**Background**

An automation supplier sells drives through its web shop to machine builders and repair shops. It needs a matching AC servo motor with built-in position feedback. Motors travel singly as parcels. Returned ones are repaired, so the feedback unit must be replaceable without disturbing the winding or the main bearings.

**Goals**

- 750 W: 2.39 N m continuously at 3,000 rpm, 7.1 N m for 3 s, and 4,500 rpm at most.
- It runs from the supplier's 200 V three-phase drive, which gives 4.4 A continuously and 13.9 A at peak.
- Feedback: 2,048 pulses a turn, an index and the rotor's pole position, over an eight-core lead.
- 20,000 hours at 3,000 rpm without regreasing, with 392 N across the shaft 5 mm from its tip and 147 N along it, either way.
- Continuous rated load in a room of 40 °C, bolted to a 250 mm square aluminium plate, with no part above its temperature rating.
- 20,000 motors a year at a factory cost of about US$110.

**Constraints**

- Mounting face 80 mm square; pilot 70 h7, 3 mm high; four M6 screws on a 90 mm circle, tightened from behind.
- Shaft end 16 h6, its tip 40 mm before the mounting face, with a 5 x 5 x 30 mm key.
- At most 160 mm behind the mounting face and 3.8 kg.
- Rigid lead outlets stand at most 20 mm above the body, because parcels damage taller ones.
- Splash protection to IP44, except at the shaft opening and the leads' ends, which lie inside the customer's machine.
- The maker is a small-motor factory. It winds coils on plain spindles and has no budget for other winding machines. Assembly is by hand on simple fixtures.

The designer's answer:

Stations are distances behind the mounting face.

**1. Torque from a small bore: neodymium on the shaft**

2.39 N m at 314 rad/s is 750 W. A gearbox would add play and length, so the rotor drives the output directly. At a gap radius of 17.5 mm and a core length of 62 mm, rated torque needs a shear of 2.39 / (0.0175² x 2π x 0.062) = 20 kPa, and peak torque 60 kPa. Ferrite magnets have about a third of neodymium's remanence and would need a core near 186 mm long, over the 160 mm limit.

There are eight poles and twelve teeth. Cogging then repeats every 15 degrees, so the magnets stand in two rows offset by 7.5 degrees, whose main ripples cancel. Straight magnets in two rows also cost less than skewed ones. At 4,500 rpm a 7.5 g magnet pulls outward with about 25 N. With peak torque's 33 N sideways, its 10 x 31 mm bond bears 0.13 MPa, where epoxy holds several MPa even hot, and a 0.15 mm glass-fibre band is the second hold. The air gap is 0.52 mm.

**2. Getting full coils into the core with a plain spindle**

Coils wound on a spindle must be put in afterwards. Through the bore of a one-piece core, the tooth pitch is only π x 35.6 / 12 = 9.3 mm. With a 5.5 mm tooth and two 0.8 mm walls, that leaves 1.1 mm of winding a side.

I split the core into a star of teeth and a yoke. Bobbins slide on from outside and the yoke closes them in, which allows 4.0 mm. The price is the 0.5 mm webs that tie the tooth shoes together. Each saturates and can divert about a tenth of a tooth's flux.

Each coil has 165 turns of 0.4 mm wire, with four coils in parallel to a phase. 25 m of wire is 3.4 ohm, so a phase is 0.86 ohm. Warm copper loss at 4.4 A is 3 x 4.4² x 0.86 x 1.3 = 65 W. That heat is the motor's hardest limit, so the laminations are 0.35 mm M270-35A to keep iron loss low, and epoxy fills the winding to carry heat to the frame.

**3. A housing in slices**

Flange and frame in one casting would save a joint. But 1 degree of draft over 89 mm is 1.55 mm, half of the 3 mm wall round the core. An extruded 6063 frame needs no draft. The shapes at its ends are die-cast A380. Milling these from solid would not suit the cost aim.

Frame, flange and bracket weigh about 0.5 kg. In cast iron they would add some 0.8 kg and break the 3.8 kg limit.

The corners are hollowed to clear the M6 heads by 1.2 mm, which leaves only 1.8 mm of frame beside the core. Four M4 x 100 bolts tie bracket, frame and flange together, with 8.2 mm of thread in the flange. Spigots of 73 and 74.4 mm fit H7/js6, with 0.04 mm of play at most, so each end is at most 0.02 mm off centre.

**4. Shaft and bearings**

The bearing centres are at 12.5 and 104.5 mm. 392 N at 35 mm before the face gives 392 x 139.5 / 92 = 594 N in front and 202 N behind.

- **Front, 6204, fixed.** The worst thrust is 147 N plus 60 N from the wave washer. The equivalent load is 0.56 x 594 + 1.9 x 207 = 726 N. Against a rating of about 12.7 kN, that is about 29,700 h at 3,000 rpm. A circlip and a shoulder hold the inner ring. A flange lip and a screwed retainer hold the outer one.
- **Rear, 6202, floating.** Its 35 mm outside passes the 35.6 mm bore, so the rotor goes in with both bearings on. A 6203 is 40 mm and would not pass.
- **Shaft, C45.** Bending at the keyway's end is 392 x 27.5 / 323 = 33 MPa. With a notch factor of three that is 100 MPa, against a fatigue limit of about 250 MPa.

| Shaft axis | Needed | Given (estimate) |
|---|---|---|
| Continuous | 2.39 N m | 0.57 x 4.4 = 2.51 N m, less about 0.06 drag |
| Peak | 7.1 N m | 0.52 x 13.9 = 7.2 N m |
| 4,500 rpm | about 180 V (estimate) | 200 V from the drive |

**5. An encoder that can be replaced**

A code disc fixed straight to the motor shaft is the shortest layout. But frame and shaft grow apart by 117 x 10.5e-6 x 65 = 0.08 mm at the disc, a third of its 0.25 mm optical gap, and each repair would mean setting that gap again. A coupled encoder avoids this, but the coupling adds twist and uses most of the 15 mm left in length.

I give the encoder its own two 6700 bearings and a hollow shaft clamped on the motor's 8 mm tail. A flat spring keeps its housing from turning. Two set screws clamp it at any angle, so no key is needed for phasing.

**6. Leads and splashes**

- **Power lead.** The phase cores turn at 8.5 mm radius under the gland and at 7.5 mm into a ring-shaped connection board, which joins all coils. The earth core runs the long way round to the bracket, so it goes taut last. The cores enter the winding's resin, which reaches about 120 °C on a bare plate, so this lead is rated to 150 °C.
- **Encoder lead.** It carries three signal pairs, 5 V and 0 V. Pole signals go first after power-up, then A, B and index on the same pairs. On the main board a timer and a selector change over after 0.3 s, and a line driver feeds the pairs. With about 25 mA in each pair and 2.5 V lost in the driver, it adds 3 x 0.025 x 2.5 = 0.2 W. On a bare plate that can use up the 2 °C that a 105 °C connector would have in hand, so connector and lead are rated to 125 °C. The lead's inner plug passes an 11.5 x 6 mm slot in the cover, so the lead arrives finished and tested.
- **Outlets.** Bed, block and low gland stand 0.5 + 5.7 + 10 = 16.2 mm high.
- **Seals.** An O-ring seals the cover, a rubber bush the encoder lead, and liquid gasket the housing joints. On a bare plate the rubber seals and the gland reach about 107 °C, which is probably too hot for nitrile rubber and nylon in long service. So the O-ring, the bush and the gland's seal are fluororubber and the gland is brass, which cost more. The shaft passes the hub with a 0.55 mm gap and no rubbing seal, which saves drag.

**Making**

- Flange, hub, bracket, cover, encoder housing, outlet block: die-cast A380, with drafted walls and cored pockets. Fits are turned where needed.
- Frame: extruded, sawn, notched, and bored in one chucking.
- Laminations, retainer, tether: stamped, so each is flat with one thickness.
- Shaft, balance rings, encoder shaft, disc hub: turned. Shaft seats and the encoder journal are ground.
- Bobbins, holder ring, lead holder: moulded glass-filled PBT with draft. Lead bush: moulded fluororubber.
- Boards: etched FR4. Label: die-cut PET.
- Bought: bearings, magnets, band, wire, pins, resin, O-ring, circlip, wave and lock washers, key, code disc, optics, chips, connectors, leads with their sleeve and tape, earth lug, gland, sealant, screws.

**Assembly**

1. Wind the bobbins, slide them on to the star, press the yoke over them and solder the connection board.
2. Heat the frame and drop the core against its shoulder. Solder the power lead, with gland and block threaded on, and pot under vacuum.
3. Build the rotor, with its bearings, flange, hub and retainer, and guide it in on a fixture.
4. Fit the wave washer, the bracket with its earth lug, and the tie bolts. Bed and screw the outlet block, then fit the gland.
5. Fit the O-ring and encoder. Hold the rotor with direct current, turn the encoder's collar to its pole edge and tighten the set screws. The socket gives the pole signals for only 0.3 s, so spring probes feed the encoder and read them at the header's tails, 1.1 mm proud behind the main board.
6. Plug in the encoder lead; fit cover, bush and holder, then label, key and lead ends.

For service, remove the lead holder and cover, unplug the lead, and release two tether screws and two set screws. A new encoder must be phased again, as in step 5.

**Check against the brief**

- Torque and speed from the drive: to be tested. The peak margin is only 1 to 2%. If it is lost, the core must be longer.
- Eight cores: met. Feedback signals: to be tested. The disc and sensor give all six, and the main board sends them three at a time over 3 x 2 + 2 = 8 cores. Sensor, emitter and pairs draw 10 + 20 + 3 x 25 = 105 mA of the 150 mA on the encoder's 5 V supply. The drive must take the pole signals in the first 0.3 s and the pulses after that, so before release all signals must be read at the drive.
- 20,000 h: fatigue life met, about 29,700 h. Grease life to be tested, and first worked out at bare-plate heat for the main and encoder bearings, whose grease isn't specified yet.
- Heat: to be tested, and the weakest point. Estimates are 104 °C in the winding and 90 °C at the encoder on a blackened plate, 120 and 103 °C on a bare one. The winding's class B resin is good for 130 °C, which leaves 130 - 120 = 10 °C; if the test uses that up, resin, bobbins and connection board of class F are needed. With the line driver the encoder can reach 103 + 2 = 105 °C, and its electronics and connectors are specified to 125 °C. The make of the lead's connector is still to be chosen, and its plug must pass the cover's slot, as the drawn one of 10 x 3 mm does. The heat test must be run on a bare plate, with the line driver working.
- Core's grip in the frame: at least 0.01 mm tight cold. Heat takes off about 74 x 10.5e-6 x 65 = 0.05 mm, so the loosest cores lose their grip and the resin alone must hold them; to be tested. Its hold at 7.1 N m must be worked out before release, and the core pinned if it falls short.
- Mounting face and shaft end: met as drawn: 80 mm square, pilot 70 h7 x 3 mm, four 7 mm holes on 90 mm; shaft 16 h6, tip at 40 mm, key 5 x 5 x 30 mm.
- Length behind the face: met, 145 of 160 mm. Mass: met, 3.4 of 3.8 kg. Outlets: met as drawn, 16.2 mm, with a gland 10 mm high. The brass gland that is bought may stand at most 20 - 0.5 - 5.7 = 13.8 mm above its block, which must be checked when it is chosen.
- IP44 except at the shaft and the leads' ends: to be tested.
- Encoder replacement: met; tie bolts, main bearings and winding stay untouched.
- Hand assembly: met, in the steps above. Spindle winding: to be tried. Close layers hold 174 turns, only 9 more than the coil needs; if they don't fit, wire with thinner enamel (grade 1) is needed.
- Cost: not costed, so the US$110 isn't shown; parts and labour must be priced before release. The extruded frame, stock bearings, straight magnets and existing winders serve it.

design.py (build123d, millimetres) builds the pieces and their assembly, and ends with product, the parts list, where each made piece names the folder of its shop programs. Its other words: bodies: what moves as one, the first standing still; joins: how the copies of a body hold; joints: a tree, each at 0 in the pose drawn; flexible: thin and springy; cables: drawn only; order: each copy with the way it comes from, and how far; show: about six seconds of the product at work; stands: false if it is held, hung or bolted down; mounted: what a wall, door or bench holds; in_place: wound, tied or threaded where it sits; yearly: how many are made in a year; spec: the ratings, loads, sizes and flows of such a product; drives: what moves each axis; tools: tool points with their payload; tolerances: datums, sizes and fits that matter, by piece. Part 1 of 2:

FILE: design.py
"""AC servo motor, 750 W, 200 V, 80 mm flange, with an optical incremental encoder.

The pieces on the motor's axis are drawn with z along it, toward the encoder, and y up.
Nearly every size that ends in _AT is a station: its distance behind the mounting face.
"""
import math

from build123d import *


# ---- Fits
SHRINK = 0.1  # interference of the stator in the frame, which is heated to take it
PRESS = 0.06  # interference of the balance rings on the shaft; 0.026 of it is lost at 110 C
TOOTH_PRESS = 0.04  # interference of the star of teeth in the yoke
SEAT = 0.01  # interference of a main bearing on its journal (k5)
SLIP = 0.03  # play of a pilot, taken off its outside
REGISTER = 0  # the spigots that centre flange and bracket fit the frame H7/js6: 0.01 tight to 0.04 of play
COVER_PLAY = 0.07  # play of the spigot that centres the cover
LEAD_IN = 0.4
DRAFT = 1
CORE_DRAFT = 2
CLEAR = {2: 2.4, 2.5: 2.9, 3: 3.4, 4: 4.5}  # clearance holes by thread
TAP_DRILL = {2: 1.6, 2.5: 2.05, 3: 2.5, 4: 3.3}

# ---- Body section
SIDE = 80
AXIS_HEIGHT = SIDE / 2
RELIEF_AT = 24.5  # the corners are hollowed from here on, to clear the mounting bolts
RELIEF_R = 10
EDGE_R = 1.5
BOLT_CIRCLE = 82
TIE_ANGLES = [29 + 90 * k for k in range(4)]
COVER_SCREW_ANGLES = [90 - a for a in TIE_ANGLES]
NOTCH_R = 3.9  # room round a bolt's head

# ---- Front flange: IEC-style servo face, pilot 70 h7, four 7 mm holes on a 90 mm circle
PLATE_T = 8
PLATE_R = 6.5
FLANGE_L = 15
MOUNT_CIRCLE = 90
MOUNT_D = 7
MOUNT_ANGLES = [45 + 90 * k for k in range(4)]
PILOT_D = 70
PILOT_H = 3
PILOT_RELIEF = (0.25, 0.4, 0.6)  # depth, floor and ramp of the undercut at its root, which lets a sharp-edged bore seat
RECESS_D = 66
RECESS_FLOOR = 4
HUB_RIM = 2.5  # the face that the three screws bear on
HUB_PLAY = 0.4
HUB_D = 48
HUB_FACE = -1.7
HUB_R = 1.5
HUB_PAD_D = 42
HUB_PAD_H = 0.3
HUB_HOLE = 21
HUB_WALL = 2
RETAINER_CIRCLE = 58
RETAINER_ANGLES = [90, 210, 330]
FLANGE_POCKET = (53, 68.5, 7)  # inner and outer diameter, and floor, of the cored ring behind the recess
FLANGE_BRIDGE = 6
FLANGE_RIB = 3
FLANGE_CORE = (4.8, 11)  # diameter and depth of the cored holes in its plain lobes
TIE_THREAD = 9.4
TIE_DRILL = 10.8

# ---- Bearings (bore, outside, width) and what holds them
FRONT_BEARING = (20, 47, 14)  # 6204, the fixed bearing
REAR_BEARING = (15, 35, 11)  # 6202, which floats
ENCODER_BEARING = (10, 15, 4)  # 6700
FRONT_BEARING_AT = 5.5
REAR_BEARING_AT = 99
RETAINER_AT = FRONT_BEARING_AT + FRONT_BEARING[2]
FLANGE_END = RETAINER_AT - 0.2  # the bearing stands proud, so that the retainer clamps its outer ring
RETAINER_OD = 68
RETAINER_ID = 41  # also the bore of the shoulder before the bearing
RETAINER_T = 3
WAVE_WASHER = (29, 34.6, 0.4, 1.7)  # inside, outside, sheet, working height (3 free)
CIRCLIP_T = 1.2
CIRCLIP_GROOVE = (19, 1.3)  # DIN 471 for a 20 mm shaft

# ---- Stator
# The core is split into a star of teeth and a yoke. Each coil is wound in layers on its bobbin, away from the core,
# and is slid on to its tooth from outside; the star is then pressed into the yoke.
TEETH = 12
STATOR_OD = 74
STATOR_BORE = 35.6
LAMINATION_T = 0.35
STACK_L = 62
LAMINATIONS = int(STACK_L / LAMINATION_T)
LAMINATION_PITCH = STACK_L / LAMINATIONS
STACK_AT = 30
STACK_END = STACK_AT + STACK_L
TOOTH_W = 5.5
TOOTH_END = 33.4  # in its notch in the yoke
TOOTH_PLAY = 0.04  # across the notch and the bobbin's narrow end
SHOE_BACK = 18.6
SLOT_FLOOR = 32.6
SHOE_BRIDGE = (3.4, 0.5)  # span and thickness of the web that ties two shoes
SLOT_R = 0.3
WELD_GROOVE = (3, 0.8)  # diameter, depth: the yoke's seams lie below its fit
WELD_ANGLES = [30, 150, 210, 330]
BOBBIN_WALL = 0.8
BOBBIN_PLAY = 0.05  # to the yoke and to the middle of the slot
BOBBIN_END_PLAY = 0.1
BOBBIN_DRAFT = 0.5
BOBBIN_CAP = 1.2
INNER_CHEEK_H = 3.6  # over the stack's end
OUTER_CHEEK_H = 6.2
TERMINAL_BLOCK = (35, 10, 4.2)  # reach, width, height over the stack's end
TERMINAL_AT = (33.6, 3.2)
TERMINAL_PIN = (1, 6.6, 2.8)  # diameter, length, depth in the bobbin
WIRE_SLOT = 1
PEG = (1.6, 2.4)  # diameter and height: it finds the board before the pins do
TURNS = 165
WIRE_D = 0.4  # 0.459 over its enamel at most: the turns fill 76% of the coil's section, which holds 174 in close layers
COIL_GAP = 0.4  # between neighbours
COIL_SETBACK = 0.75  # from the outer cheek's rim: with the cheek, 1.6 of creepage to the yoke
POTTING_FRONT = 7
POTTING_REAR = 9
POTTING_STEP_D = 43  # clears the rear bearing's boss
RING_BOARD_OD = 71
RING_BOARD_ID = 46
BOARD_T = 1.2
RING_BOARD_AT = STACK_END + OUTER_CHEEK_H
PIN_HOLE = 1.4
PEG_HOLE = 1.8
PHASE_HOLE = 1.4
PHASE_PAD_R = 30
PHASE_ANGLES = {"U": -45, "V": -15, "W": 15}

# ---- Frame
FRAME_L = 89
BRACKET_AT = FLANGE_L + FRAME_L
FRAME_FRONT_BORE = 73  # leaves a shoulder for the stack
FRAME_REAR_BORE = 74.4
FRAME_REAR_DEPTH = 11
LEAD_NOTCH_W = 10
FRAME_NOTCH_L = BRACKET_AT - STACK_END - POTTING_REAR  # down to the resin
FRAME_NOTCH_R = 2

# ---- Rear bracket
BRACKET_L = 7
TIE_SEAT = 2.8
BRACKET_SPIGOT_L = 2.5
BRACKET_POCKET = (41, 68, 5)  # inner and outer diameter, and floor
BRACKET_NOTCH_L = 3
BRACKET_HOLE = 17
BOSS_FACE = 3.2  # of the earth screw's boss
BOSS_W = 9
PLATEAU_D = 71  # centres the cover
PLATEAU_END = 10.4
PLATEAU_RECESS = (43, 63, 8.2)  # inner and outer diameter, and floor
O_RING = (68, 1.5)
O_RING_GROOVE = (68.7, 2, 7.6)  # root diameter, width and front flank: the ring is stretched 1% and squeezed 23%
POST_D = 7  # the encoder's tether is screwed to two posts
POST_THREAD = (5.6, 6.6)  # tapped and drilled depth
EARTH_R = 28
EARTH_ANGLE = 300  # far from the outlet, so that the earth core is the last to go taut
LUG_T = 0.8
LOCK_WASHER = (4.1, 7.6, 0.9)  # DIN 127 B, pressed flat
REAR_SEAT_FLOOR = REAR_BEARING_AT + REAR_BEARING[2] + WAVE_WASHER[3] - BRACKET_AT

# ---- Encoder cover
COVER_AT = BRACKET_AT + BRACKET_L
COVER_L = 34
COVER_DRAFT = 0.7
COVER_EDGE_R = 0.8
COVER_NOTCH_L = 9
COVER_END_T = 2.5
COVER_ROOM_D = 70.2
COVER_ROOM_DRAFT = 1.2
COVER_REGISTER_L = 3.8
COVER_LEAD_IN = (0.45, 0.8)  # width and length of the cone that closes over the O-ring
COVER_CORE = (4.8, 20)  # diameter and depth of the cored holes in its lobes

# ---- Shaft: output end 16 h6 with a keyway for a DIN 6885 key 5 x 5 x 30
SHAFT_D = 16
SHAFT_TIP = -40
COLLAR_AT = -PILOT_H
KEY = (5, 5, 30)
KEYWAY_W = KEY[0] - 0.02  # N9
KEYWAY_DEPTH = 3
KEYWAY_L = 32.5
KEY_ANGLE = 259
CENTRE_D = 2.6
CENTRE_DEPTH = 2.25
RING_SEAT_D = 25  # for the balance rings; the front one is also the bearing's shoulder
REAR_SHOULDER_D = 19
TAIL_D = 8  # carries the encoder
TAIL_PLAY = 0.01
TAIL_END_AT = 126

# ---- Rotor
POLES = 8
CORE_D = 27  # the magnets lie on the shaft itself
MAGNET_T = 3.6
MAGNET_EDGE = 1.4
MAGNET_ARC = 43
MAGNET_L = STACK_L / 2
SKEW = 7.5
BOND = 0.03
ROTOR_D = CORE_D + 2 * (BOND + MAGNET_T)
BALANCE_D = CORE_D + 2 * MAGNET_T
BALANCE_T = 3.5
BAND_T = 0.15  # leaves an air gap of 0.5

# ---- Encoder
# It rides on the motor's tail by its hollow shaft, and a flat spring keeps its housing from turning.
# Two set screws clamp it at any angle, so it is phased all round; the slots in the spring's ears are for the last trim.
HOLLOW_SHAFT_AT = 113
HOLLOW_SHAFT_D = ENCODER_BEARING[0] - 0.02
CLAMP_COLLAR = (16, 5.6)  # diameter, length
SET_SCREW_Z = 3
SET_SCREW_ANGLES = [45, 135]
SHOULDER = (11.2, 0.4)  # diameter and length of a step that meets the inner ring only
HOUSING_AT = HOLLOW_SHAFT_AT + CLAMP_COLLAR[1] + SHOULDER[1]
HOUSING_LIP = (14, 1)  # hole and thickness of the rib on which both outer rings stop
ENCODER_BEARING_PITCH = ENCODER_BEARING[2] + HOUSING_LIP[1]  # a weight on the hub preloads them while the glue sets
HOUSING_L = ENCODER_BEARING_PITCH + ENCODER_BEARING[2]
HOUSING_TOP_AT = HOUSING_AT + HOUSING_L
HOUSING_D = 54
HOUSING_DRAFT = 1.5
HOUSING_SKIRT = (49, 2.5)  # its bore, and where it begins
HOUSING_TOP_T = 3
HOUSING_STEP = (50, 1)  # diameter and height of the pilot for the holder ring
HOUSING_BOSS_D = 20
HOUSING_SEAT = ENCODER_BEARING[1] + BOND
HOUSING_POST_D = 6.4
TETHER_T = 0.3
TETHER_AT = HOUSING_AT - TETHER_T
TETHER_SIDE = 43
TETHER_HOLE = 24
TETHER_LINK = 1.2
TETHER_SLIT = (35, 1.5)
TETHER_R = 2.5
LUG_R = 23  # the tether's two lugs are screwed to the housing
LUG_ANGLES = [90, 270]
LUG_SIZE = (7, 26.5)  # width, reach
EAR_R = 30.5  # and its two ears to the bracket
EAR_ANGLES = [0, 180]
EAR_SIZE = (11, 34)  # width, reach
PHASING = 4  # degrees each way that the ears' slots allow
DETECTOR_T = 0.8
SENSOR_H = 0.9
OPTICAL_GAP = 0.25  # from the reticle to the disc's chrome side
DISC_SEAT = DETECTOR_T + SENSOR_H + OPTICAL_GAP
DISC_HUB_D = 18
DISC_HUB_L = 5
DISC = (13, 36, 1)  # bore, outside, thickness
TRACK_R = 15
DETECTOR_SIZE = (24, 10, 24.5)  # width, inner edge, outer radius
DETECTOR_SCREWS = [(-9.2, -18.8), (9.2, -18.8)]
HEADER_R = 21.3
HEADER_PITCH = 1.27
HEADER_W = 2.1
HEADER_PIN = 0.4
RECEPTACLE = (4.3, 3, 2.3)  # height, length of pin that enters it, length of its tails
HEADER_NETS = ["+5V", "A", "B", "Z", "U", "V", "W", "GND"]
WAYS = len(HEADER_NETS)
RING_D = 53.2
RING_WALL = 1.5
RING_H = 9
RING_DRAFT = 0.6
RING_SCREW_R = 22
RING_SCREW_ANGLES = [45 + 90 * k for k in range(4)]
RING_BOSS_D = 5.4
BRIDGE = (16, 1.5, 9.5)  # width, thickness, inner edge
EMITTER = (6, 5.2, 6.8, 1, 2.54)  # lens diameter, height, flange diameter and thickness, lead pitch; its beam covers the sensor's whole window
MAIN_BOARD_AT = HOUSING_TOP_AT + RING_H
HEADER_H = RING_H - DETECTOR_T - RECEPTACLE[0]
SOCKET_R = 14
SOCKET = (10, 5.35, 3.2)
LATCH = (2, 1.2, 0.3)  # width, length and height of the barb on its plug
LOGIC_CHIP = (5, 4.4, 6.4, 1.1, 8, 0.65)  # TSSOP-16: length, width, width over its legs, height, legs a side and their pitch
TIMER_CHIP = (2.9, 1.6, 2.8, 1.3, 3, 0.95)  # SOT-23-6
CHIP_PLACES = [(0, 5), (0, -4), (7, -4)]  # line driver, selector and timer, behind the main board

# ---- Lead outlets, on the top face
BED_T = 0.5  # the outlet block stands on two feet and two toes, in a bed of sealant this thick
BEAD = (1.8, 2.6)  # width and height of the sealant that stands round it
BED_HOLE = 11
OUTLET_AT = 103
OUTLET_W = 22
OUTLET_FRONT = 8.5
OUTLET_REAR = 7.6
OUTLET_H = 5.7
OUTLET_EAR_T = 3.2
OUTLET_EAR_D = 6.2
OUTLET_FOOT_D = 5.8
OUTLET_TOE_D = 3
OUTLET_TOES = [(-8.5, -6.5), (8.5, -6.5)]
OUTLET_THREAD = (5.2, 6)  # tapped and drilled depth: blind, so that no water follows the screws
OUTLET_SCREWS = [(-9.8, 4.5), (9.8, 4.5)]
GLAND_THREAD = (12, 1.5, 5)  # M12 x 1.5, length
GLAND_AF = 15
GLAND_HEX_H = 6
GLAND_H = 10
GLAND_DISH = (11, 1)  # diameter and depth of the hollow round its seal
POWER_LEAD_D = 6.6
HOLDER_AT = 116.8
HOLDER_SIZE = (30, 10, 8.7)
HOLDER_R = 3
HOLDER_PITCH = 22
HOLDER_SEAT = 5.5
HOLDER_FOOT_D = 5.8
HOLDER_THREAD = (4.2, 5)  # tapped and drilled depth, blind
HOLDER_RECESS_D = 6.4
HOLDER_POCKET = (11.6, 1.6)  # pitch, width
GASKET_T = 1.5
FOOT_H = GASKET_T - 0.35  # the holder stands on feet, which set the gasket's squeeze
BUSH = (8.2, 5)  # outside and height of the cone that grips the lead
BUSH_SQUEEZE = 0.25
ENCODER_LEAD_D = 5.6
ENCODER_LEAD_HOLE = 6
ENCODER_LEAD_SLOT = 11.5  # in the cover: it passes the lead's inner plug
OUTLET_Z = SIDE + BED_T
HOLDER_Z = SIDE + FOOT_H - (HOLDER_AT - COVER_AT) * math.tan(math.radians(COVER_DRAFT))
LABEL = (22, 34, 0.2)
LABEL_R = 1
LABEL_AT = 56

# ---- Lead ends
PLUG_SIDE = 15
PLUG_CLAMP_L = 4
PLUG_BODY_L = 28
PLUG_NOSE = (8, 5)
SLEEVE_L = 22
SLEEVE_GRIP = 13
SLEEVE_WALL = 0.4
TAPE_W = 2
CONTACT_L = 14
CRIMP_L = 3
CORE_WIRE_D = 1.8
NOTCH_BEND_R = 8.5  # of the cores, under the gland
PAD_BEND_R = 7.5  # and into the board
SIGNAL_WIRE_D = 0.8

UP = (Align.CENTER, Align.CENTER, Align.MIN)
DOWN = (Align.CENTER, Align.CENTER, Align.MAX)
FORWARD = Rot(180, 0, 0)


def polar(r, angle):
    return r * math.cos(math.radians(angle)), r * math.sin(math.radians(angle))


def on_circle(d, angles):
    return [polar(d / 2, a) for a in angles]


def lean(height, angle):
    """How far a drafted wall leans over that height."""
    return height * math.tan(math.radians(angle))


def half_section(*points, rounds=()):
    """A face to revolve about z, through (radius, z); rounds: (index of a point, its radius)."""
    with BuildSketch(Plane.XZ) as sketch:
        Polygon(*points, align=None)
        for index, r in rounds:
            fillet(sketch.vertices().sort_by_distance(points[index])[0], r)
    return sketch.sketch


def body_section():
    """The square with hollowed corners that flange, frame, bracket and cover share."""
    with BuildSketch() as sketch:
        Rectangle(SIDE, SIDE)
        with GridLocations(SIDE + 2 * RELIEF_AT, SIDE + 2 * RELIEF_AT, 2, 2):
            RectangleRounded(SIDE, SIDE, RELIEF_R, mode=Mode.SUBTRACT)
        fillet([v for v in sketch.vertices() if max(abs(v.X), abs(v.Y)) > SIDE / 2 - 0.01], EDGE_R)
    return sketch.sketch


def head_notches(angles, z):
    """Corner notches round the bolts at those angles, open to the outside."""
    size = 5 * NOTCH_R
    with BuildSketch(Plane.XY.offset(z)) as sketch:
        for x, y in on_circle(BOLT_CIRCLE, angles):
            with Locations((x + math.copysign(size / 2 - NOTCH_R, x), y + math.copysign(size / 2 - NOTCH_R, y))):
                RectangleRounded(size, size, NOTCH_R)
    return sketch.sketch


def blind_thread(d, thread, drilled):
    """A tapped blind hole that runs down from z = 0."""
    r = TAP_DRILL[d] / 2
    with BuildPart() as hole:
        revolve(half_section((0, 0), (d / 2, 0), (d / 2, -thread), (r, -thread), (r, -drilled), (0, -drilled - lean(r, 31))), Axis.Z)
    return hole.part


def on_top_face(x, z):
    return Location((x, SIDE / 2, z), (-90, 0, 0))


# ---------------------------------------------------------------- housing


def flange_pockets():
    """Cored between three screw bridges and three ribs"""
    inner, outer, _ = FLANGE_POCKET
    with BuildSketch(Plane.XY.offset(FLANGE_END)) as sketch:
        Circle(outer / 2)
        Circle(inner / 2, mode=Mode.SUBTRACT)
        with PolarLocations(RETAINER_CIRCLE / 2, 3, RETAINER_ANGLES[0]):
            Rectangle(outer - inner, FLANGE_BRIDGE, mode=Mode.SUBTRACT)
        with PolarLocations(RETAINER_CIRCLE / 2, 3, RETAINER_ANGLES[0] + 60):
            Rectangle(outer - inner, FLANGE_RIB, mode=Mode.SUBTRACT)
        fillet(sketch.vertices(), 1.5)
    return sketch.sketch


def flange_cores():
    with BuildPart() as cores:
        extrude(flange_pockets(), FLANGE_POCKET[2] - FLANGE_END, taper=CORE_DRAFT)
        fillet(cores.edges().group_by(Axis.Z)[0], 0.8)
    return cores.part


def make_front_flange():
    """Its origin lies in the mounting face."""
    pilot, spigot, seat, recess = (PILOT_D - SLIP / 2) / 2, (FRAME_FRONT_BORE - REGISTER) / 2, FRONT_BEARING[1] / 2, RECESS_D / 2
    cores, tie_hole = flange_cores(), blind_thread(4, TIE_THREAD, TIE_DRILL)
    deep, floor, ramp = PILOT_RELIEF
    with BuildPart() as flange:
        with BuildSketch():
            RectangleRounded(SIDE, SIDE, PLATE_R)
        extrude(amount=PLATE_T, taper=DRAFT)
        extrude(body_section(), FLANGE_L, taper=DRAFT)
        revolve(half_section(
            (0, -PILOT_H), (pilot - LEAD_IN, -PILOT_H), (pilot, LEAD_IN - PILOT_H), (pilot, -floor - ramp), (pilot - deep, -floor), (pilot - deep, 0), (0, 0)), Axis.Z)
        revolve(half_section((0, FLANGE_L), (spigot, FLANGE_L), (spigot, FLANGE_END - LEAD_IN), (spigot - LEAD_IN, FLANGE_END), (0, FLANGE_END)), Axis.Z)
        # the recess, and behind its floor the bearing seat 47 H7
        revolve(half_section(
            (0, -PILOT_H), (recess, -PILOT_H), (recess, RECESS_FLOOR), (RETAINER_ID / 2, RECESS_FLOOR), (RETAINER_ID / 2, FRONT_BEARING_AT),
            (seat, FRONT_BEARING_AT), (seat, FLANGE_END - LEAD_IN), (seat + LEAD_IN, FLANGE_END), (0, FLANGE_END)), Axis.Z, mode=Mode.SUBTRACT)
        add(cores, mode=Mode.SUBTRACT)
        with Locations(*on_circle(MOUNT_CIRCLE, MOUNT_ANGLES)):
            Hole(MOUNT_D / 2)
        with Locations(*on_circle(RETAINER_CIRCLE, RETAINER_ANGLES)):
            Hole(CLEAR[3] / 2)
        with Locations(*[(x, y, FLANGE_L) for x, y in on_circle(BOLT_CIRCLE, TIE_ANGLES)]):
            add(tie_hole, mode=Mode.SUBTRACT)
        with Locations(*[(x, y, FLANGE_L) for x, y in on_circle(BOLT_CIRCLE, COVER_SCREW_ANGLES)]):
            Cone(FLANGE_CORE[0] / 2 - lean(FLANGE_CORE[1], CORE_DRAFT), FLANGE_CORE[0] / 2, FLANGE_CORE[1], align=DOWN, mode=Mode.SUBTRACT)
    return flange.part


def make_front_hub():
    """The cap over the front bearing. Its origin lies in the mounting face."""
    rim, hub, hole, pad = (RECESS_D - 2 * HUB_PLAY) / 2, HUB_D / 2, HUB_HOLE / 2, HUB_PAD_D / 2
    ceiling = HUB_FACE + HUB_WALL
    with BuildPart() as cap:
        revolve(half_section(
            (rim, RECESS_FLOOR), (rim - 0.1, HUB_RIM), (hub + lean(HUB_RIM - HUB_FACE, 5), HUB_RIM), (hub, HUB_FACE), (pad + HUB_PAD_H, HUB_FACE),
            (pad, HUB_FACE - HUB_PAD_H), (hole + 0.15, HUB_FACE - HUB_PAD_H), (hole, ceiling), (hub - HUB_WALL, ceiling),
            (hub - HUB_WALL + lean(RECESS_FLOOR - ceiling, 5), RECESS_FLOOR), rounds=[(2, 0.8), (3, HUB_R), (8, 0.8)]), Axis.Z)
        with Locations(*[(x, y, HUB_RIM) for x, y in on_circle(RETAINER_CIRCLE, RETAINER_ANGLES)]):
            Cone(CLEAR[3] / 2 + 0.15, CLEAR[3] / 2, RECESS_FLOOR - HUB_RIM, align=UP, mode=Mode.SUBTRACT)
    return cap.part


def make_frame():
    front, main, rear, shoulder = FRAME_FRONT_BORE / 2, STATOR_OD / 2, FRAME_REAR_BORE / 2, STACK_AT - FLANGE_L
    step = FRAME_L - FRAME_REAR_DEPTH
    with BuildPart() as frame:
        extrude(body_section(), FRAME_L)
        revolve(half_section(
            (0, 0), (front + LEAD_IN, 0), (front, LEAD_IN), (front, shoulder), (main, shoulder), (main, step - 1), (rear, step),
            (rear, FRAME_L - LEAD_IN), (rear + LEAD_IN, FRAME_L), (0, FRAME_L)), Axis.Z, mode=Mode.SUBTRACT)
        with Locations(*on_circle(BOLT_CIRCLE, TIE_ANGLES)):
            Hole(CLEAR[4] / 2)
        with BuildSketch(Plane.XZ):  # the power cores leave here
            with Locations((0, FRAME_L)):
                RectangleRounded(LEAD_NOTCH_W, 2 * FRAME_NOTCH_L, FRAME_NOTCH_R)
        extrude(amount=-SIDE, mode=Mode.SUBTRACT)
    return frame.part


def bracket_room():
    """Room for the leads, round the bearing's boss"""
    (_, outer, floor), rim = BRACKET_POCKET, -BRACKET_SPIGOT_L
    return half_section((0, rim), (outer / 2, rim), (outer / 2 - lean(floor - rim, 3), floor), (0, floor), rounds=[(2, 1)])


def bracket_notch():
    """The power cores leave here"""
    half, mouth = LEAD_NOTCH_W / 2, LEAD_NOTCH_W / 2 + lean(BRACKET_NOTCH_L + BRACKET_SPIGOT_L, 3)
    with BuildSketch(Plane.XZ.offset(-EARTH_R)) as sketch:
        Polygon((-mouth, -BRACKET_SPIGOT_L), (mouth, -BRACKET_SPIGOT_L), (half, BRACKET_NOTCH_L), (-half, BRACKET_NOTCH_L), align=None)
        fillet(sketch.vertices().group_by(Axis.Y)[-1], 2)
    return sketch.sketch


def make_rear_bracket():
    spigot, seat, plateau = (FRAME_REAR_BORE - REGISTER) / 2, REAR_BEARING[1] / 2, (PLATEAU_D - COVER_PLAY) / 2
    inner, outer, floor = BRACKET_POCKET
    nose, rim, post_top = REAR_BEARING_AT - BRACKET_AT, -BRACKET_SPIGOT_L, TETHER_AT - BRACKET_AT
    (root, width, flank), (cap, wall, low) = O_RING_GROOVE, PLATEAU_RECESS
    outlet_hole, post_hole = blind_thread(2.5, *OUTLET_THREAD), blind_thread(3, *POST_THREAD)
    with BuildPart() as bracket:
        extrude(body_section(), BRACKET_L, taper=DRAFT)
        # the frame's spigot, and the cover's with the O-ring's groove
        revolve(half_section(
            (0, rim), (spigot - LEAD_IN, rim), (spigot, rim + LEAD_IN), (spigot, 0), (plateau, 0), (plateau, flank), (root / 2, flank), (root / 2, flank + width),
            (plateau, flank + width), (plateau, PLATEAU_END - LEAD_IN), (plateau - LEAD_IN, PLATEAU_END), (0, PLATEAU_END)), Axis.Z)
        revolve(half_section(
            (cap / 2, PLATEAU_END), (cap / 2 + 0.3, low), (wall / 2 - 0.3, low), (wall / 2, PLATEAU_END), rounds=[(1, 0.8), (2, 0.8)]), Axis.Z, mode=Mode.SUBTRACT)
        with Locations(*[(x, y, post_top) for x, y in on_circle(2 * EAR_R, EAR_ANGLES)]):
            Cone(POST_D / 2 + lean(post_top - low, CORE_DRAFT), POST_D / 2, post_top - low, align=DOWN)
            add(post_hole, mode=Mode.SUBTRACT)
        revolve(bracket_room(), Axis.Z, mode=Mode.SUBTRACT)
        revolve(half_section((0, nose), (inner / 2, nose), (inner / 2 + lean(floor - nose, CORE_DRAFT), floor), (outer / 3 + 1, floor), (0, floor + 1), rounds=[(2, 1)]), Axis.Z)
        with BuildSketch(Plane.XY.offset(floor + 0.5)):  # boss for the earth screw
            with Locations(polar(EARTH_R + 1, EARTH_ANGLE)):
                RectangleRounded(BOSS_W + 2, BOSS_W, 2, rotation=EARTH_ANGLE)
        extrude(amount=BOSS_FACE - floor - 0.5, taper=5)
        # bearing seat 35 H7, in which the outer ring floats
        revolve(half_section(
            (0, nose), (seat + LEAD_IN, nose), (seat, nose + LEAD_IN), (seat, REAR_SEAT_FLOOR), (BRACKET_HOLE / 2, REAR_SEAT_FLOOR),
            (BRACKET_HOLE / 2, PLATEAU_END), (0, PLATEAU_END)), Axis.Z, mode=Mode.SUBTRACT)
        extrude(head_notches(TIE_ANGLES, TIE_SEAT), BRACKET_L, taper=-CORE_DRAFT, mode=Mode.SUBTRACT)
        extrude(bracket_notch(), SIDE / 2, dir=(0, 1, 0), mode=Mode.SUBTRACT)
        with Locations(*on_circle(BOLT_CIRCLE, TIE_ANGLES)):
            Hole(CLEAR[4] / 2)
        with Locations(*on_circle(BOLT_CIRCLE, COVER_SCREW_ANGLES)):
            Hole(3 / 2)
        with Locations(polar(EARTH_R, EARTH_ANGLE)):
            Hole(4 / 2)
        with Locations(*[on_top_face(x, OUTLET_AT + y - BRACKET_AT) for x, y in OUTLET_SCREWS]):
            add(outlet_hole, mode=Mode.SUBTRACT)
    return bracket.part


def cover_room():
    """The register in which the O-ring seals, and the room for the encoder"""
    register, room, floor = PLATEAU_D / 2, COVER_ROOM_D / 2, COVER_L - COVER_END_T
    return half_section(
        (0, 0), (register + COVER_LEAD_IN[0], 0), (register, COVER_LEAD_IN[1]), (register, COVER_REGISTER_L), (room, COVER_REGISTER_L),
        (room - lean(floor - COVER_REGISTER_L, COVER_ROOM_DRAFT), floor), (0, floor), rounds=[(5, 1.5)])


def make_encoder_cover():
    holder_hole = blind_thread(3, *HOLDER_THREAD)
    with BuildPart() as cover:
        extrude(body_section(), COVER_L, taper=COVER_DRAFT)
        fillet(cover.faces().sort_by(Axis.Z)[-1].edges(), COVER_EDGE_R)
        extrude(head_notches(COVER_SCREW_ANGLES, COVER_L - COVER_NOTCH_L), COVER_NOTCH_L + 1, taper=-CORE_DRAFT, mode=Mode.SUBTRACT)
        revolve(cover_room(), Axis.Z, mode=Mode.SUBTRACT)
        with Locations(*on_circle(BOLT_CIRCLE, TIE_ANGLES + COVER_SCREW_ANGLES)):
            Cone(COVER_CORE[0] / 2, COVER_CORE[0] / 2 - lean(COVER_CORE[1], 1.5), COVER_CORE[1], align=UP, mode=Mode.SUBTRACT)
        with Locations(*on_circle(BOLT_CIRCLE, COVER_SCREW_ANGLES)):
            Hole(CLEAR[3] / 2)
        with BuildSketch(Plane.XZ):  # for the encoder lead and its inner plug
            with Locations((0, HOLDER_AT - COVER_AT)):
                SlotOverall(ENCODER_LEAD_SLOT, ENCODER_LEAD_HOLE)
        extrude(amount=-SIDE, mode=Mode.SUBTRACT)
        with Locations(*[on_top_face(side * HOLDER_PITCH / 2, HOLDER_AT - COVER_AT) for side in (-1, 1)]):
            add(holder_hole, mode=Mode.SUBTRACT)
    return cover.part


def make_bearing_retainer():
    with BuildPart() as retainer:
        with BuildSketch():
            Circle(RETAINER_OD / 2)
            Circle(RETAINER_ID / 2, mode=Mode.SUBTRACT)
            with Locations(*on_circle(RETAINER_CIRCLE, RETAINER_ANGLES)):
                Circle(3 / 2, mode=Mode.SUBTRACT)
        extrude(amount=RETAINER_T)
    return retainer.part


# ---------------------------------------------------------------- stator


def turned(x, y, angle):
    return tuple(Vector(x, y).rotate(Axis.Z, angle))[:2]


def on_every_tooth(side):
    """A closed outline of (x, y, corner radius), from the corners on the -y side of the tooth on +x."""
    tooth = [*side, *[(x, -y, r) for x, y, r in reversed(side)]]
    return [(*turned(x, y, k * 360 / TEETH), r) for k in range(TEETH) for x, y, r in tooth]


def star_outline():
    half, (span, web) = 180 / TEETH, SHOE_BRIDGE
    shoe = lean(SHOE_BACK, half) - span / 2 / math.cos(math.radians(half))
    return on_every_tooth([
        (*turned(STATOR_BORE / 2 + web, span / 2, -half), 0), (SHOE_BACK, -shoe, 0), (SHOE_BACK, -TOOTH_W / 2, 0), (TOOTH_END + TOOTH_PRESS / 2, -TOOTH_W / 2, SLOT_R)])


def yoke_outline():
    """The yoke's inside: twelve flats, each with a notch for its tooth."""
    notch = (TOOTH_W + TOOTH_PLAY) / 2
    return on_every_tooth([(SLOT_FLOOR, SLOT_R - lean(SLOT_FLOOR, 180 / TEETH), 0), (SLOT_FLOOR, -notch, 0), (TOOTH_END, -notch, 0)])


def outline_face(outline):
    with BuildSketch() as sketch:
        Polygon(*[p[:2] for p in outline], align=None)
        if corners := [sketch.vertices().sort_by_distance(p[:2])[0] for p in outline if p[2]]:
            fillet(corners, SLOT_R)
    return sketch.sketch


def weld_grooves():
    return on_circle(STATOR_OD + WELD_GROOVE[0] - 2 * WELD_GROOVE[1], WELD_ANGLES)


def make_tooth_lamination():
    """The star: twelve teeth, whose shoes hang together by thin webs."""
    with BuildPart() as lamination:
        extrude(outline_face(star_outline()), LAMINATION_T)
        Hole(STATOR_BORE / 2)
    return lamination.part


def make_yoke_lamination():
    inside = outline_face(yoke_outline())
    with BuildPart() as lamination:
        with BuildSketch():
            Circle((STATOR_OD + SHRINK) / 2)
            add(inside, mode=Mode.SUBTRACT)
            with Locations(*weld_grooves()):
                Circle(WELD_GROOVE[0] / 2, mode=Mode.SUBTRACT)
        extrude(amount=LAMINATION_T)
    return lamination.part


def cheeks():
    """The bobbin's inner and outer cheek: first and last x in its middle plane, width, and height over the stack."""
    def sizes(x):
        width = 2 * (lean(x, 180 / TEETH) - BOBBIN_PLAY)
        return BOBBIN_WALL + lean(width, BOBBIN_DRAFT), width

    end = SLOT_FLOOR - BOBBIN_PLAY
    (inner_t, inner_w), (outer_t, outer_w) = sizes(SHOE_BACK), sizes(end - BOBBIN_WALL)
    return [(SHOE_BACK, SHOE_BACK + inner_t, inner_w, INNER_CHEEK_H), (end - outer_t, end, outer_w, OUTER_CHEEK_H)]


def bobbin_mouth():
    """Width and length of the bobbin's hole at its wide end, by which it goes on the tooth."""
    taper = 2 * lean(SLOT_FLOOR - SHOE_BACK, BOBBIN_DRAFT)
    return TOOTH_W + TOOTH_PLAY + taper, STACK_L + 2 * BOBBIN_END_PLAY + taper


def bobbin_hole():
    with BuildPart() as hole:
        with BuildSketch(Plane.YZ.offset(SHOE_BACK)):
            Rectangle(*bobbin_mouth())
        extrude(amount=SLOT_FLOOR - SHOE_BACK, taper=BOBBIN_DRAFT)
    return hole.part


def bobbin_tube():
    """What the wire is wound on, as a solid."""
    width, length = bobbin_mouth()
    with BuildPart() as tube:
        with BuildSketch(Plane.YZ.offset(SHOE_BACK)):
            RectangleRounded(width + 2 * BOBBIN_WALL, length + 2 * BOBBIN_CAP, BOBBIN_CAP)
        extrude(amount=SLOT_FLOOR - SHOE_BACK - BOBBIN_WALL / 2, taper=BOBBIN_DRAFT)
        split(bisect_by=Plane.YZ.offset(SHOE_BACK + BOBBIN_WALL / 2))
    return tube.part


def terminal_places():
    """The foot of each of a bobbin's two pins."""
    return [(TERMINAL_AT[0], side * TERMINAL_AT[1], STACK_L / 2 + TERMINAL_BLOCK[2] - TERMINAL_PIN[2]) for side in (-1, 1)]


def make_bobbin():
    """One unbroken tube round the tooth on +x, with two cheeks; the middle of the stack is z = 0. Its terminal block stops on the yoke's rear end."""
    (reach, width, height), end, outer = TERMINAL_BLOCK, STACK_L / 2, cheeks()[1]
    tube, hole, pin, back = bobbin_tube(), bobbin_hole(), make_terminal_pin(), outer[1] - BOBBIN_WALL / 2
    with BuildPart() as bobbin:
        add(tube)
        for first, last, across, high in cheeks():
            with BuildSketch(Plane.XZ):
                with Locations(((first + last) / 2, 0)):
                    Rectangle(last - first, STACK_L + 2 * high)
            extrude(amount=across / 2, both=True, taper=BOBBIN_DRAFT)
        add(hole, mode=Mode.SUBTRACT)
        with BuildSketch(Plane.XZ):
            with Locations((back, end + BOBBIN_END_PLAY)):
                Rectangle(reach - back, height - BOBBIN_END_PLAY, align=Align.MIN)
        extrude(amount=width / 2, both=True, taper=BOBBIN_DRAFT)
        with Locations((TERMINAL_AT[0], 0, end + OUTER_CHEEK_H)):  # the board's seat and its peg
            Box(2 * (TERMINAL_AT[0] - back), PEG[0] + 0.6, OUTER_CHEEK_H - height + 0.5, align=DOWN)
            Cylinder(PEG[0] / 2, PEG[1], align=UP)
        chamfer(bobbin.edges().sort_by(Axis.Z)[-1], LEAD_IN)
        chamfer(bobbin.faces().sort_by(Axis.Z)[0].edges().group_by(Axis.X)[-1], 0.3)  # leads the yoke on
        with Locations(*[(back, y, end + height + 0.2) for _, y, _ in terminal_places()]):
            Box(2 * BOBBIN_WALL, WIRE_SLOT, OUTER_CHEEK_H, align=UP, mode=Mode.SUBTRACT)
        with Locations(*terminal_places()):  # it is moulded round its pins
            add(pin, mode=Mode.SUBTRACT)
    return bobbin.part


def make_terminal_pin():
    d, length, _ = TERMINAL_PIN
    with BuildPart() as pin:
        Cylinder(d / 2, length, align=UP)
        chamfer(pin.edges().filter_by(GeomType.CIRCLE), 0.3 * d)
    return pin.part


def make_coil():
    """The middle of the stack is z = 0."""
    (_, x0, _, _), (x1, _, cheek, _) = cheeks()
    (mouth, length), half, tube = bobbin_mouth(), cheek / 2 - COIL_SETBACK, bobbin_tube()
    knee, build = (half + COIL_GAP / 2) / lean(1, 180 / TEETH), half - mouth / 2 - BOBBIN_WALL
    wrap, pin = STACK_L / 2 + TERMINAL_BLOCK[2] + 0.3, TERMINAL_PIN[0] / 2 + BOND / 2
    with BuildPart() as coil:
        with BuildSketch(Plane.YZ.offset(knee)) as widest:
            RectangleRounded(2 * half, length + 2 * (BOBBIN_CAP + build), BOBBIN_CAP + build)
        extrude(amount=x1 - knee)
        extrude(widest.sketch, x0 - knee, taper=180 / TEETH)
        add(tube, mode=Mode.SUBTRACT)
        with Locations(*[(x, y, wrap) for x, y, _ in terminal_places()]):
            Cylinder(pin + WIRE_D, 3 * WIRE_D, align=UP)
            with Locations((0, 0, WIRE_D)):
                Cylinder(WIRE_D / 2, TERMINAL_AT[0] - x1 + 1, rotation=(0, -90, 0), align=UP)
            Cylinder(pin, 3 * WIRE_D, align=UP, mode=Mode.SUBTRACT)
    return coil.part


def coil_ends():
    """Where the two pins of each coil pass the connection board."""
    return [[turned(x, y, k * 360 / TEETH) for x, y, _ in terminal_places()] for k in range(TEETH)]


def peg_places():
    return [polar(TERMINAL_AT[0], k * 360 / TEETH) for k in range(TEETH)]


def phase_pads():
    return on_circle(2 * PHASE_PAD_R, PHASE_ANGLES.values())


def make_connection_board():
    with BuildPart() as board:
        with BuildSketch():
            Circle(RING_BOARD_OD / 2)
            Circle(RING_BOARD_ID / 2, mode=Mode.SUBTRACT)
            with Locations(*[end for ends in coil_ends() for end in ends]):
                Circle(PIN_HOLE / 2, mode=Mode.SUBTRACT)
            with Locations(*peg_places()):
                Circle(PEG_HOLE / 2, mode=Mode.SUBTRACT)
            with Locations(*phase_pads()):
                Circle(PHASE_HOLE / 2, mode=Mode.SUBTRACT)
        extrude(amount=BOARD_T)
    return board.part


def make_potting():
    """Resin, cast under vacuum on a mandrel, over the board and all its joints; the middle of the stack is z = 0."""
    bore, end, front, rear, step = STATOR_BORE / 2 + 0.2, STACK_L / 2, FRAME_FRONT_BORE / 2, FRAME_REAR_BORE / 2, POTTING_STEP_D / 2
    seat, top = end + OUTER_CHEEK_H, end + POTTING_REAR
    wound = make_bobbin() + bobbin_hole() + make_coil()
    with BuildPart() as resin:
        revolve(half_section((bore, end), (STATOR_OD / 2, end), (rear, end + 1), (rear, top), (step, top), (step, seat - 0.1), (bore, seat - 0.1)), Axis.Z)
        revolve(half_section((bore, -end), (front, -end), (front, -end - POTTING_FRONT), (bore, -end - POTTING_FRONT)), Axis.Z)
        with PolarLocations(STATOR_BORE / 2 + SHOE_BRIDGE[1] + 0.25, TEETH, 180 / TEETH):
            Box(0.4, SHOE_BRIDGE[0] - 1, STACK_L)
        with BuildSketch(Plane.XY.offset(seat)):
            Circle(RING_BOARD_OD / 2)
            Circle(RING_BOARD_ID / 2, mode=Mode.SUBTRACT)
        extrude(amount=BOARD_T, mode=Mode.SUBTRACT)
        with PolarLocations(0, TEETH):
            add(wound, mode=Mode.SUBTRACT)
            with Locations(*terminal_places()):
                Cylinder(TERMINAL_PIN[0] / 2 + BOND, TERMINAL_PIN[1], align=UP, mode=Mode.SUBTRACT)
        with Locations(*[(x, y, seat) for x, y in phase_pads()]):  # the power cores rise through it
            Cylinder(CORE_WIRE_D / 2 + 0.3, POTTING_REAR, align=UP, mode=Mode.SUBTRACT)
    return resin.part


# ---------------------------------------------------------------- rotor


def shaft_steps():
    """Diameter, first and last station of each step of the shaft."""
    ring_end, rear_end = STACK_END + BALANCE_T + 1, REAR_BEARING_AT + REAR_BEARING[2]
    groove_at = FRONT_BEARING_AT - CIRCLIP_GROOVE[1]
    return [
        (SHAFT_D, SHAFT_TIP, COLLAR_AT),
        (FRONT_BEARING[0] - 0.1, COLLAR_AT, groove_at),
        (CIRCLIP_GROOVE[0], groove_at, FRONT_BEARING_AT),
        (FRONT_BEARING[0] + SEAT, FRONT_BEARING_AT, RETAINER_AT),
        (RING_SEAT_D + PRESS, RETAINER_AT, STACK_AT),
        (CORE_D, STACK_AT, STACK_END),
        (RING_SEAT_D + PRESS, STACK_END, ring_end),
        (REAR_SHOULDER_D, ring_end, REAR_BEARING_AT),
        (REAR_BEARING[0] + SEAT, REAR_BEARING_AT, rear_end),
        (TAIL_D - TAIL_PLAY, rear_end, TAIL_END_AT),
    ]


def make_shaft():
    """Its origin lies in the mounting face, and the keyway on +x."""
    steps = shaft_steps()
    with BuildPart() as shaft:
        for d, first, last in steps:
            with Locations((0, 0, first)):
                Cylinder(d / 2, last - first, align=UP)
        ends = [steps[k][:2] for k in (0, 1, 4)] + [steps[k][::2] for k in (6, 7, 8, 9)]
        chamfer([e for e in shaft.edges().filter_by(GeomType.CIRCLE) for d, z in ends if abs(e.radius - d / 2) + abs(e.arc_center.Z - z) < 0.001], LEAD_IN)
        revolve(half_section((0, SHAFT_TIP), (CENTRE_D / 2, SHAFT_TIP), (0, SHAFT_TIP + CENTRE_DEPTH)), Axis.Z, mode=Mode.SUBTRACT)
        revolve(half_section((0, TAIL_END_AT), (CENTRE_D / 2, TAIL_END_AT), (0, TAIL_END_AT - CENTRE_DEPTH)), Axis.Z, mode=Mode.SUBTRACT)
        with BuildSketch(Plane.YZ.offset(SHAFT_D / 2 - KEYWAY_DEPTH)):
            with Locations((0, SHAFT_TIP)):
                SlotOverall(2 * KEYWAY_L, KEYWAY_W, rotation=90)
        extrude(amount=KEY[1], mode=Mode.SUBTRACT)
    return shaft.part


def make_balance_ring():
    a, b, edge = RING_SEAT_D / 2, BALANCE_D / 2, LEAD_IN
    with BuildPart() as ring:
        revolve(half_section(
            (a + edge, 0), (b - edge, 0), (b, edge), (b, BALANCE_T - edge), (b - edge, BALANCE_T), (a + edge, BALANCE_T), (a, BALANCE_T - edge), (a, edge)), Axis.Z)
    return ring.part


def make_magnet():
    """A loaf-shaped tile on +x, thin at its edges against cogging."""
    r, half = CORE_D / 2 + BOND, MAGNET_ARC / 2
    with BuildPart() as magnet:
        with BuildSketch():
            with BuildLine():
                ThreePointArc(polar(r, -half), (r, 0), polar(r, half))
                Line(polar(r, half), polar(r + MAGNET_EDGE, half))
                ThreePointArc(polar(r + MAGNET_EDGE, half), (r + MAGNET_T, 0), polar(r + MAGNET_EDGE, -half))
                Line(polar(r + MAGNET_EDGE, -half), polar(r, -half))
            make_face()
        extrude(amount=MAGNET_L)
    return magnet.part


def make_magnet_band():
    with BuildPart() as band:
        with BuildSketch():
            Circle(ROTOR_D / 2 + BAND_T)
            Circle(ROTOR_D / 2, mode=Mode.SUBTRACT)
        extrude(amount=STACK_L + BALANCE_T)
    return band.part


def make_key():
    with BuildPart() as key:
        with BuildSketch():
            SlotOverall(KEY[2], KEY[0])
        extrude(amount=KEY[1])
        chamfer(key.faces().sort_by(Axis.Z)[0].edges() + key.faces().sort_by(Axis.Z)[-1].edges(), 0.3)
    return key.part


# ---------------------------------------------------------------- encoder


def tether_outline():
    """(x, y, corner radius) round a square with an ear on each x side and a lug on each y side."""
    half, (ear_w, ear), (lug_w, lug), r = TETHER_SIDE / 2, EAR_SIZE, LUG_SIZE, TETHER_R
    quarter = [(ear, ear_w / 2, r), (half, ear_w / 2, 1), (half, half, r), (lug_w / 2, half, 1), (lug_w / 2, lug, r)]
    upper = [*quarter, *[(-x, y, r) for x, y, r in reversed(quarter)]]
    return [*upper, *[(-x, -y, r) for x, y, r in upper]]


def tether_slots():
    """(width, one centre, the other): four slits that free the links, and the ears' two phasing slots."""
    (length, width), trim = TETHER_SLIT, lean(EAR_R, PHASING)
    x, y = TETHER_SIDE / 2 - TETHER_LINK - width / 2, (length - width) / 2
    return [*[(width, turned(x, -y, a), turned(x, y, a)) for a in EAR_ANGLES + LUG_ANGLES],
            *[(CLEAR[3], turned(EAR_R, -trim, a), turned(EAR_R, trim, a)) for a in EAR_ANGLES]]


def make_encoder_tether():
    """Each ear and lug hangs on the middle plate by two links: they are stiff along their length, against turning, and give to the tail's run-out and growth."""
    with BuildPart() as tether:
        with BuildSketch() as flat:
            Polygon(*[p[:2] for p in tether_outline()], align=None)
            for x, y, r in tether_outline():
                fillet(flat.vertices().sort_by_distance((x, y))[0], r)
            Circle(TETHER_HOLE / 2, mode=Mode.SUBTRACT)
            for width, a, b in tether_slots():
                SlotCenterPoint((Vector(a) + Vector(b)) / 2, b, width, mode=Mode.SUBTRACT)
            with Locations(*on_circle(2 * LUG_R, LUG_ANGLES)):
                Circle(CLEAR[3] / 2, mode=Mode.SUBTRACT)
        extrude(amount=TETHER_T)
    return tether.part

def make_encoder_housing():
    """The end of its boss and its two posts are z = 0."""
    outside, boss, seat, lip, edge = HOUSING_D / 2, HOUSING_BOSS_D / 2, HOUSING_SEAT / 2, HOUSING_LIP[0] / 2, 0.3
    ceiling, step, (room, rim) = HOUSING_L - HOUSING_TOP_T, HOUSING_L - HOUSING_STEP[1], HOUSING_SKIRT
    post_hole = blind_thread(3, *POST_THREAD)
    with BuildPart() as housing:
        revolve(half_section(
            (room / 2, rim), (outside - lean(step - rim, HOUSING_DRAFT), rim), (outside, step), (HOUSING_STEP[0] / 2, step), (HOUSING_STEP[0] / 2, HOUSING_L),
            (seat + edge, HOUSING_L), (seat, HOUSING_L - edge), (seat, ENCODER_BEARING_PITCH), (lip, ENCODER_BEARING_PITCH), (lip, ENCODER_BEARING[2]),
            (seat, ENCODER_BEARING[2]), (seat, edge), (seat + edge, 0), (boss, 0), (boss + lean(ceiling, 3), ceiling), (room / 2 - lean(ceiling - rim, 5), ceiling),
            rounds=[(14, 1), (15, 1)]), Axis.Z)
        with Locations(*on_circle(2 * LUG_R, LUG_ANGLES)):
            Cone(HOUSING_POST_D / 2, HOUSING_POST_D / 2 + lean(ceiling + 0.5, 3), ceiling + 0.5, align=UP)
            add(post_hole, rotation=(180, 0, 0), mode=Mode.SUBTRACT)
        with Locations(*[(x, y, ceiling + 0.5) for x, y in on_circle(2 * RING_SCREW_R, RING_SCREW_ANGLES)]):
            Cone(3, 3.2, HOUSING_TOP_T, align=DOWN)
        with Locations(*on_circle(2 * RING_SCREW_R, RING_SCREW_ANGLES)):
            Hole(2.5 / 2)
        with Locations(*DETECTOR_SCREWS):
            Hole(2 / 2)
    return housing.part


def set_screw_places():
    """The mouth of each tapped hole in the collar, with z outward."""
    return [Plane((*polar(CLAMP_COLLAR[0] / 2, a), SET_SCREW_Z), z_dir=(*polar(1, a), 0)).location for a in SET_SCREW_ANGLES]


def make_encoder_shaft():
    """Hollow, 8 H7; its collar takes the set screws."""
    shoulder, end = HOUSING_AT - HOLLOW_SHAFT_AT, HOUSING_TOP_AT + DISC_HUB_L - HOLLOW_SHAFT_AT
    bore, collar, step, journal, edge = TAIL_D / 2, CLAMP_COLLAR[0] / 2, SHOULDER[0] / 2, HOLLOW_SHAFT_D / 2, 0.3
    with BuildPart() as shaft:
        revolve(half_section(
            (bore, LEAD_IN), (bore + LEAD_IN, 0), (collar - edge, 0), (collar, edge), (collar, CLAMP_COLLAR[1]), (step, CLAMP_COLLAR[1]), (step, shoulder),
            (journal, shoulder), (journal, end - edge), (journal - edge, end), (bore, end)), Axis.Z)
        with Locations(*set_screw_places()):
            Cylinder(3 / 2, collar - 1, align=DOWN, mode=Mode.SUBTRACT)
    return shaft.part


def make_disc_hub():
    bore, step, flange, spigot, edge = ENCODER_BEARING[0] / 2, SHOULDER[0] / 2, DISC_HUB_D / 2, DISC[0] / 2 - BOND, 0.3
    with BuildPart() as hub:
        revolve(half_section(
            (bore, 0), (step, 0), (step, SHOULDER[1]), (flange, SHOULDER[1]), (flange, DISC_SEAT), (spigot, DISC_SEAT),
            (spigot, DISC_HUB_L - edge), (spigot - edge, DISC_HUB_L), (bore, DISC_HUB_L)), Axis.Z)
    return hub.part


def make_code_disc():
    with BuildPart() as disc:
        Cylinder(DISC[1] / 2, DISC[2], align=UP)
        Hole(DISC[0] / 2)
    return disc.part


def make_holder_ring():
    """Keeps dust off the disc, carries the main board, and holds the emitter on a bridge over the track."""
    outside, skirt = RING_D / 2, 0.1 - HOUSING_STEP[1]
    taper = lean(RING_H - skirt, RING_DRAFT)
    with BuildPart() as ring:
        revolve(half_section((outside - RING_WALL, skirt), (outside - taper, skirt), (outside, RING_H), (outside - RING_WALL - taper, RING_H)), Axis.Z)
        with BuildSketch(Plane.XY.offset(RING_H)):
            with PolarLocations(RING_SCREW_R + 0.6, 4, RING_SCREW_ANGLES[0]):
                RectangleRounded(RING_BOSS_D + 1.2, RING_BOSS_D, 1.2)
        extrude(amount=-RING_H, taper=RING_DRAFT)
        with BuildSketch(Plane.XY.offset(RING_H)):
            with Locations((0, -BRIDGE[2])):
                RectangleRounded(BRIDGE[0], RING_D, 3, align=(Align.CENTER, Align.MAX))
            Circle(outside - RING_WALL / 2, mode=Mode.INTERSECT)
            with Locations((0, -HEADER_R)):
                RectangleRounded(WAYS * HEADER_PITCH + 1.4, 3.4, 0.6, mode=Mode.SUBTRACT)
        extrude(amount=-BRIDGE[1])
        with Locations((0, -TRACK_R, RING_H)):
            Cone(EMITTER[2] / 2 + 0.9, EMITTER[2] / 2 + 1, EMITTER[1] - 1, align=DOWN)
            CounterBoreHole(EMITTER[0] / 2 + 0.1, EMITTER[2] / 2 + 0.15, EMITTER[3])
        with Locations(*on_circle(2 * RING_SCREW_R, RING_SCREW_ANGLES)):
            Cone(CLEAR[2.5] / 2 + lean(RING_H, RING_DRAFT), CLEAR[2.5] / 2, RING_H, align=UP, mode=Mode.SUBTRACT)
    return ring.part


def header_pins():
    return [((k - (WAYS - 1) / 2) * HEADER_PITCH, -HEADER_R) for k in range(WAYS)]


def emitter_pins():
    return [(side * EMITTER[4] / 2, -TRACK_R) for side in (-1, 1)]


def make_detector_board():
    width, inner, radius = DETECTOR_SIZE
    with BuildPart() as board:
        with BuildSketch():
            with Locations((0, -inner)):
                Rectangle(width, radius, align=(Align.CENTER, Align.MAX))
            Circle(radius, mode=Mode.INTERSECT)
            with Locations(*DETECTOR_SCREWS):
                Circle(2.2 / 2, mode=Mode.SUBTRACT)
        extrude(amount=DETECTOR_T)
    return board.part


def make_main_board():
    with BuildPart() as board:
        with BuildSketch():
            Circle(RING_D / 2)
            with Locations(*on_circle(2 * RING_SCREW_R, RING_SCREW_ANGLES)):
                Circle(2.7 / 2, mode=Mode.SUBTRACT)
            with Locations(*header_pins()):
                Circle(0.65 / 2, mode=Mode.SUBTRACT)
            with Locations(*emitter_pins()):
                Circle(0.9 / 2, mode=Mode.SUBTRACT)
        extrude(amount=BOARD_T)
    return board.part


def make_photo_sensor():
    with BuildPart() as sensor:
        Box(5, 5, 0.6, align=UP)
        Box(4, 4, SENSOR_H, align=UP)  # the window with its reticle
    return sensor.part


def make_emitter():
    """It shines toward -z; the back of its flange is z = 0."""
    lens, height, flange, thick, pitch = EMITTER
    with BuildPart() as emitter:
        Cylinder(lens / 2, height, align=DOWN)
        fillet(emitter.edges().sort_by(Axis.Z)[0], lens / 3)
        Cylinder(flange / 2, thick, align=DOWN)
        with GridLocations(pitch, 0, 2, 1):
            Box(0.5, 0.5, BOARD_T + 1, align=UP)
    return emitter.part


def make_header_strip(height, opening):
    with BuildPart() as strip:
        with BuildSketch():
            Rectangle(WAYS * HEADER_PITCH, HEADER_W)
            with GridLocations(HEADER_PITCH, 0, WAYS, 1):
                Rectangle(opening, opening, mode=Mode.SUBTRACT)
        extrude(amount=height)
    return strip.part


def make_header_pin():
    with BuildPart() as pin:
        Box(HEADER_PIN, HEADER_PIN, HEADER_H + RECEPTACLE[1], align=UP)
    return pin.part


def make_receptacle_contact():
    """Its mouth is z = 0; its tail passes through the main board."""
    height, _, tail = RECEPTACLE
    with BuildPart() as contact:
        Box(2 * HEADER_PIN, 2 * HEADER_PIN, height, align=UP)
        Box(HEADER_PIN, HEADER_PIN, height + tail, align=UP)
        Box(HEADER_PIN, HEADER_PIN, height - 0.3, align=UP, mode=Mode.SUBTRACT)
    return contact.part


def make_chip(length, width, reach, height, legs, pitch):
    with BuildPart() as chip:
        Box(length, width, height, align=UP)
        with GridLocations(pitch, 0, legs, 1):
            Box(0.3, reach, 0.2, align=UP)
    return chip.part


def make_lead_socket():
    """Side entry: its mouth looks toward +y."""
    width, depth, height = SOCKET
    with BuildPart() as socket:
        Box(width, depth, height, align=UP)
        with Locations((0, 0.6, 0.4)):
            Box(width - 1.2, depth - 1.2, height - 0.8, align=UP, mode=Mode.SUBTRACT)
        with Locations((0, 0, height)):  # window for the plug's latch
            Box(LATCH[0] + 0.2, LATCH[1] + 0.1, 0.5, align=DOWN, mode=Mode.SUBTRACT)
    return socket.part


def make_lead_plug():
    width, depth, height = SOCKET
    with BuildPart() as plug:
        with Locations((0, 0.6, 0.4)):
            Box(width - 1.2, depth - 1.2, height - 0.8, align=UP)
        with Locations((0, depth / 2 + 0.8, 0.1)):
            Box(width, 1.6, height - 0.2, align=UP)
        with BuildSketch(Plane.YZ):
            with Locations((0, height - 0.4)):
                Polygon((-LATCH[1] / 2, 0), (LATCH[1] / 2, 0), (LATCH[1] / 2, LATCH[2]), align=None)
        extrude(amount=LATCH[0] / 2, both=True)
    return plug.part


# ---------------------------------------------------------------- lead outlets


def under_the_outlet():
    """Frame and bracket, as the outlet block meets them: the bracket's top falls away by its draft."""
    seam, reach = BRACKET_AT - OUTLET_AT, OUTLET_W
    with BuildPart() as ground:
        with BuildSketch(Plane.YZ):
            Polygon((-reach, -reach), (reach, -reach), (reach, -BED_T - lean(reach - seam, DRAFT)), (seam, -BED_T), (-reach, -BED_T), align=None)
        extrude(amount=reach, both=True)
    return ground.part


def make_outlet_block():
    ground = under_the_outlet()
    with BuildPart() as block:
        with BuildSketch():
            with Locations((0, (OUTLET_REAR - OUTLET_FRONT) / 2)):
                RectangleRounded(OUTLET_W, OUTLET_FRONT + OUTLET_REAR, 1)
        extrude(amount=OUTLET_H, taper=3)
        fillet(block.faces().sort_by(Axis.Z)[-1].edges(), 0.5)
        with BuildSketch():
            with Locations((0, OUTLET_SCREWS[1][1])):
                SlotCenterToCenter(2 * OUTLET_SCREWS[1][0], OUTLET_EAR_D)
        extrude(amount=OUTLET_EAR_T, taper=3)
        with BuildSketch(Plane.XY.offset(OUTLET_EAR_T)):  # room for the screws' heads
            for x, y in OUTLET_SCREWS:
                with Locations((x + math.copysign(2.3, x), y + 2.3)):
                    RectangleRounded(10, 10, 2.7)
        extrude(amount=OUTLET_H, taper=-3, mode=Mode.SUBTRACT)
        with BuildSketch():  # feet and toes: it is screwed down metal on metal, and nothing springy lifts its front
            with Locations(*OUTLET_SCREWS):
                Circle(OUTLET_FOOT_D / 2)
            with Locations(*OUTLET_TOES):
                Circle(OUTLET_TOE_D / 2)
        extrude(amount=-2 * BED_T, taper=3)
        add(ground, mode=Mode.SUBTRACT)
        Hole(GLAND_THREAD[0] / 2)
        with Locations(*OUTLET_SCREWS):
            Hole(CLEAR[2.5] / 2)
    return block.part
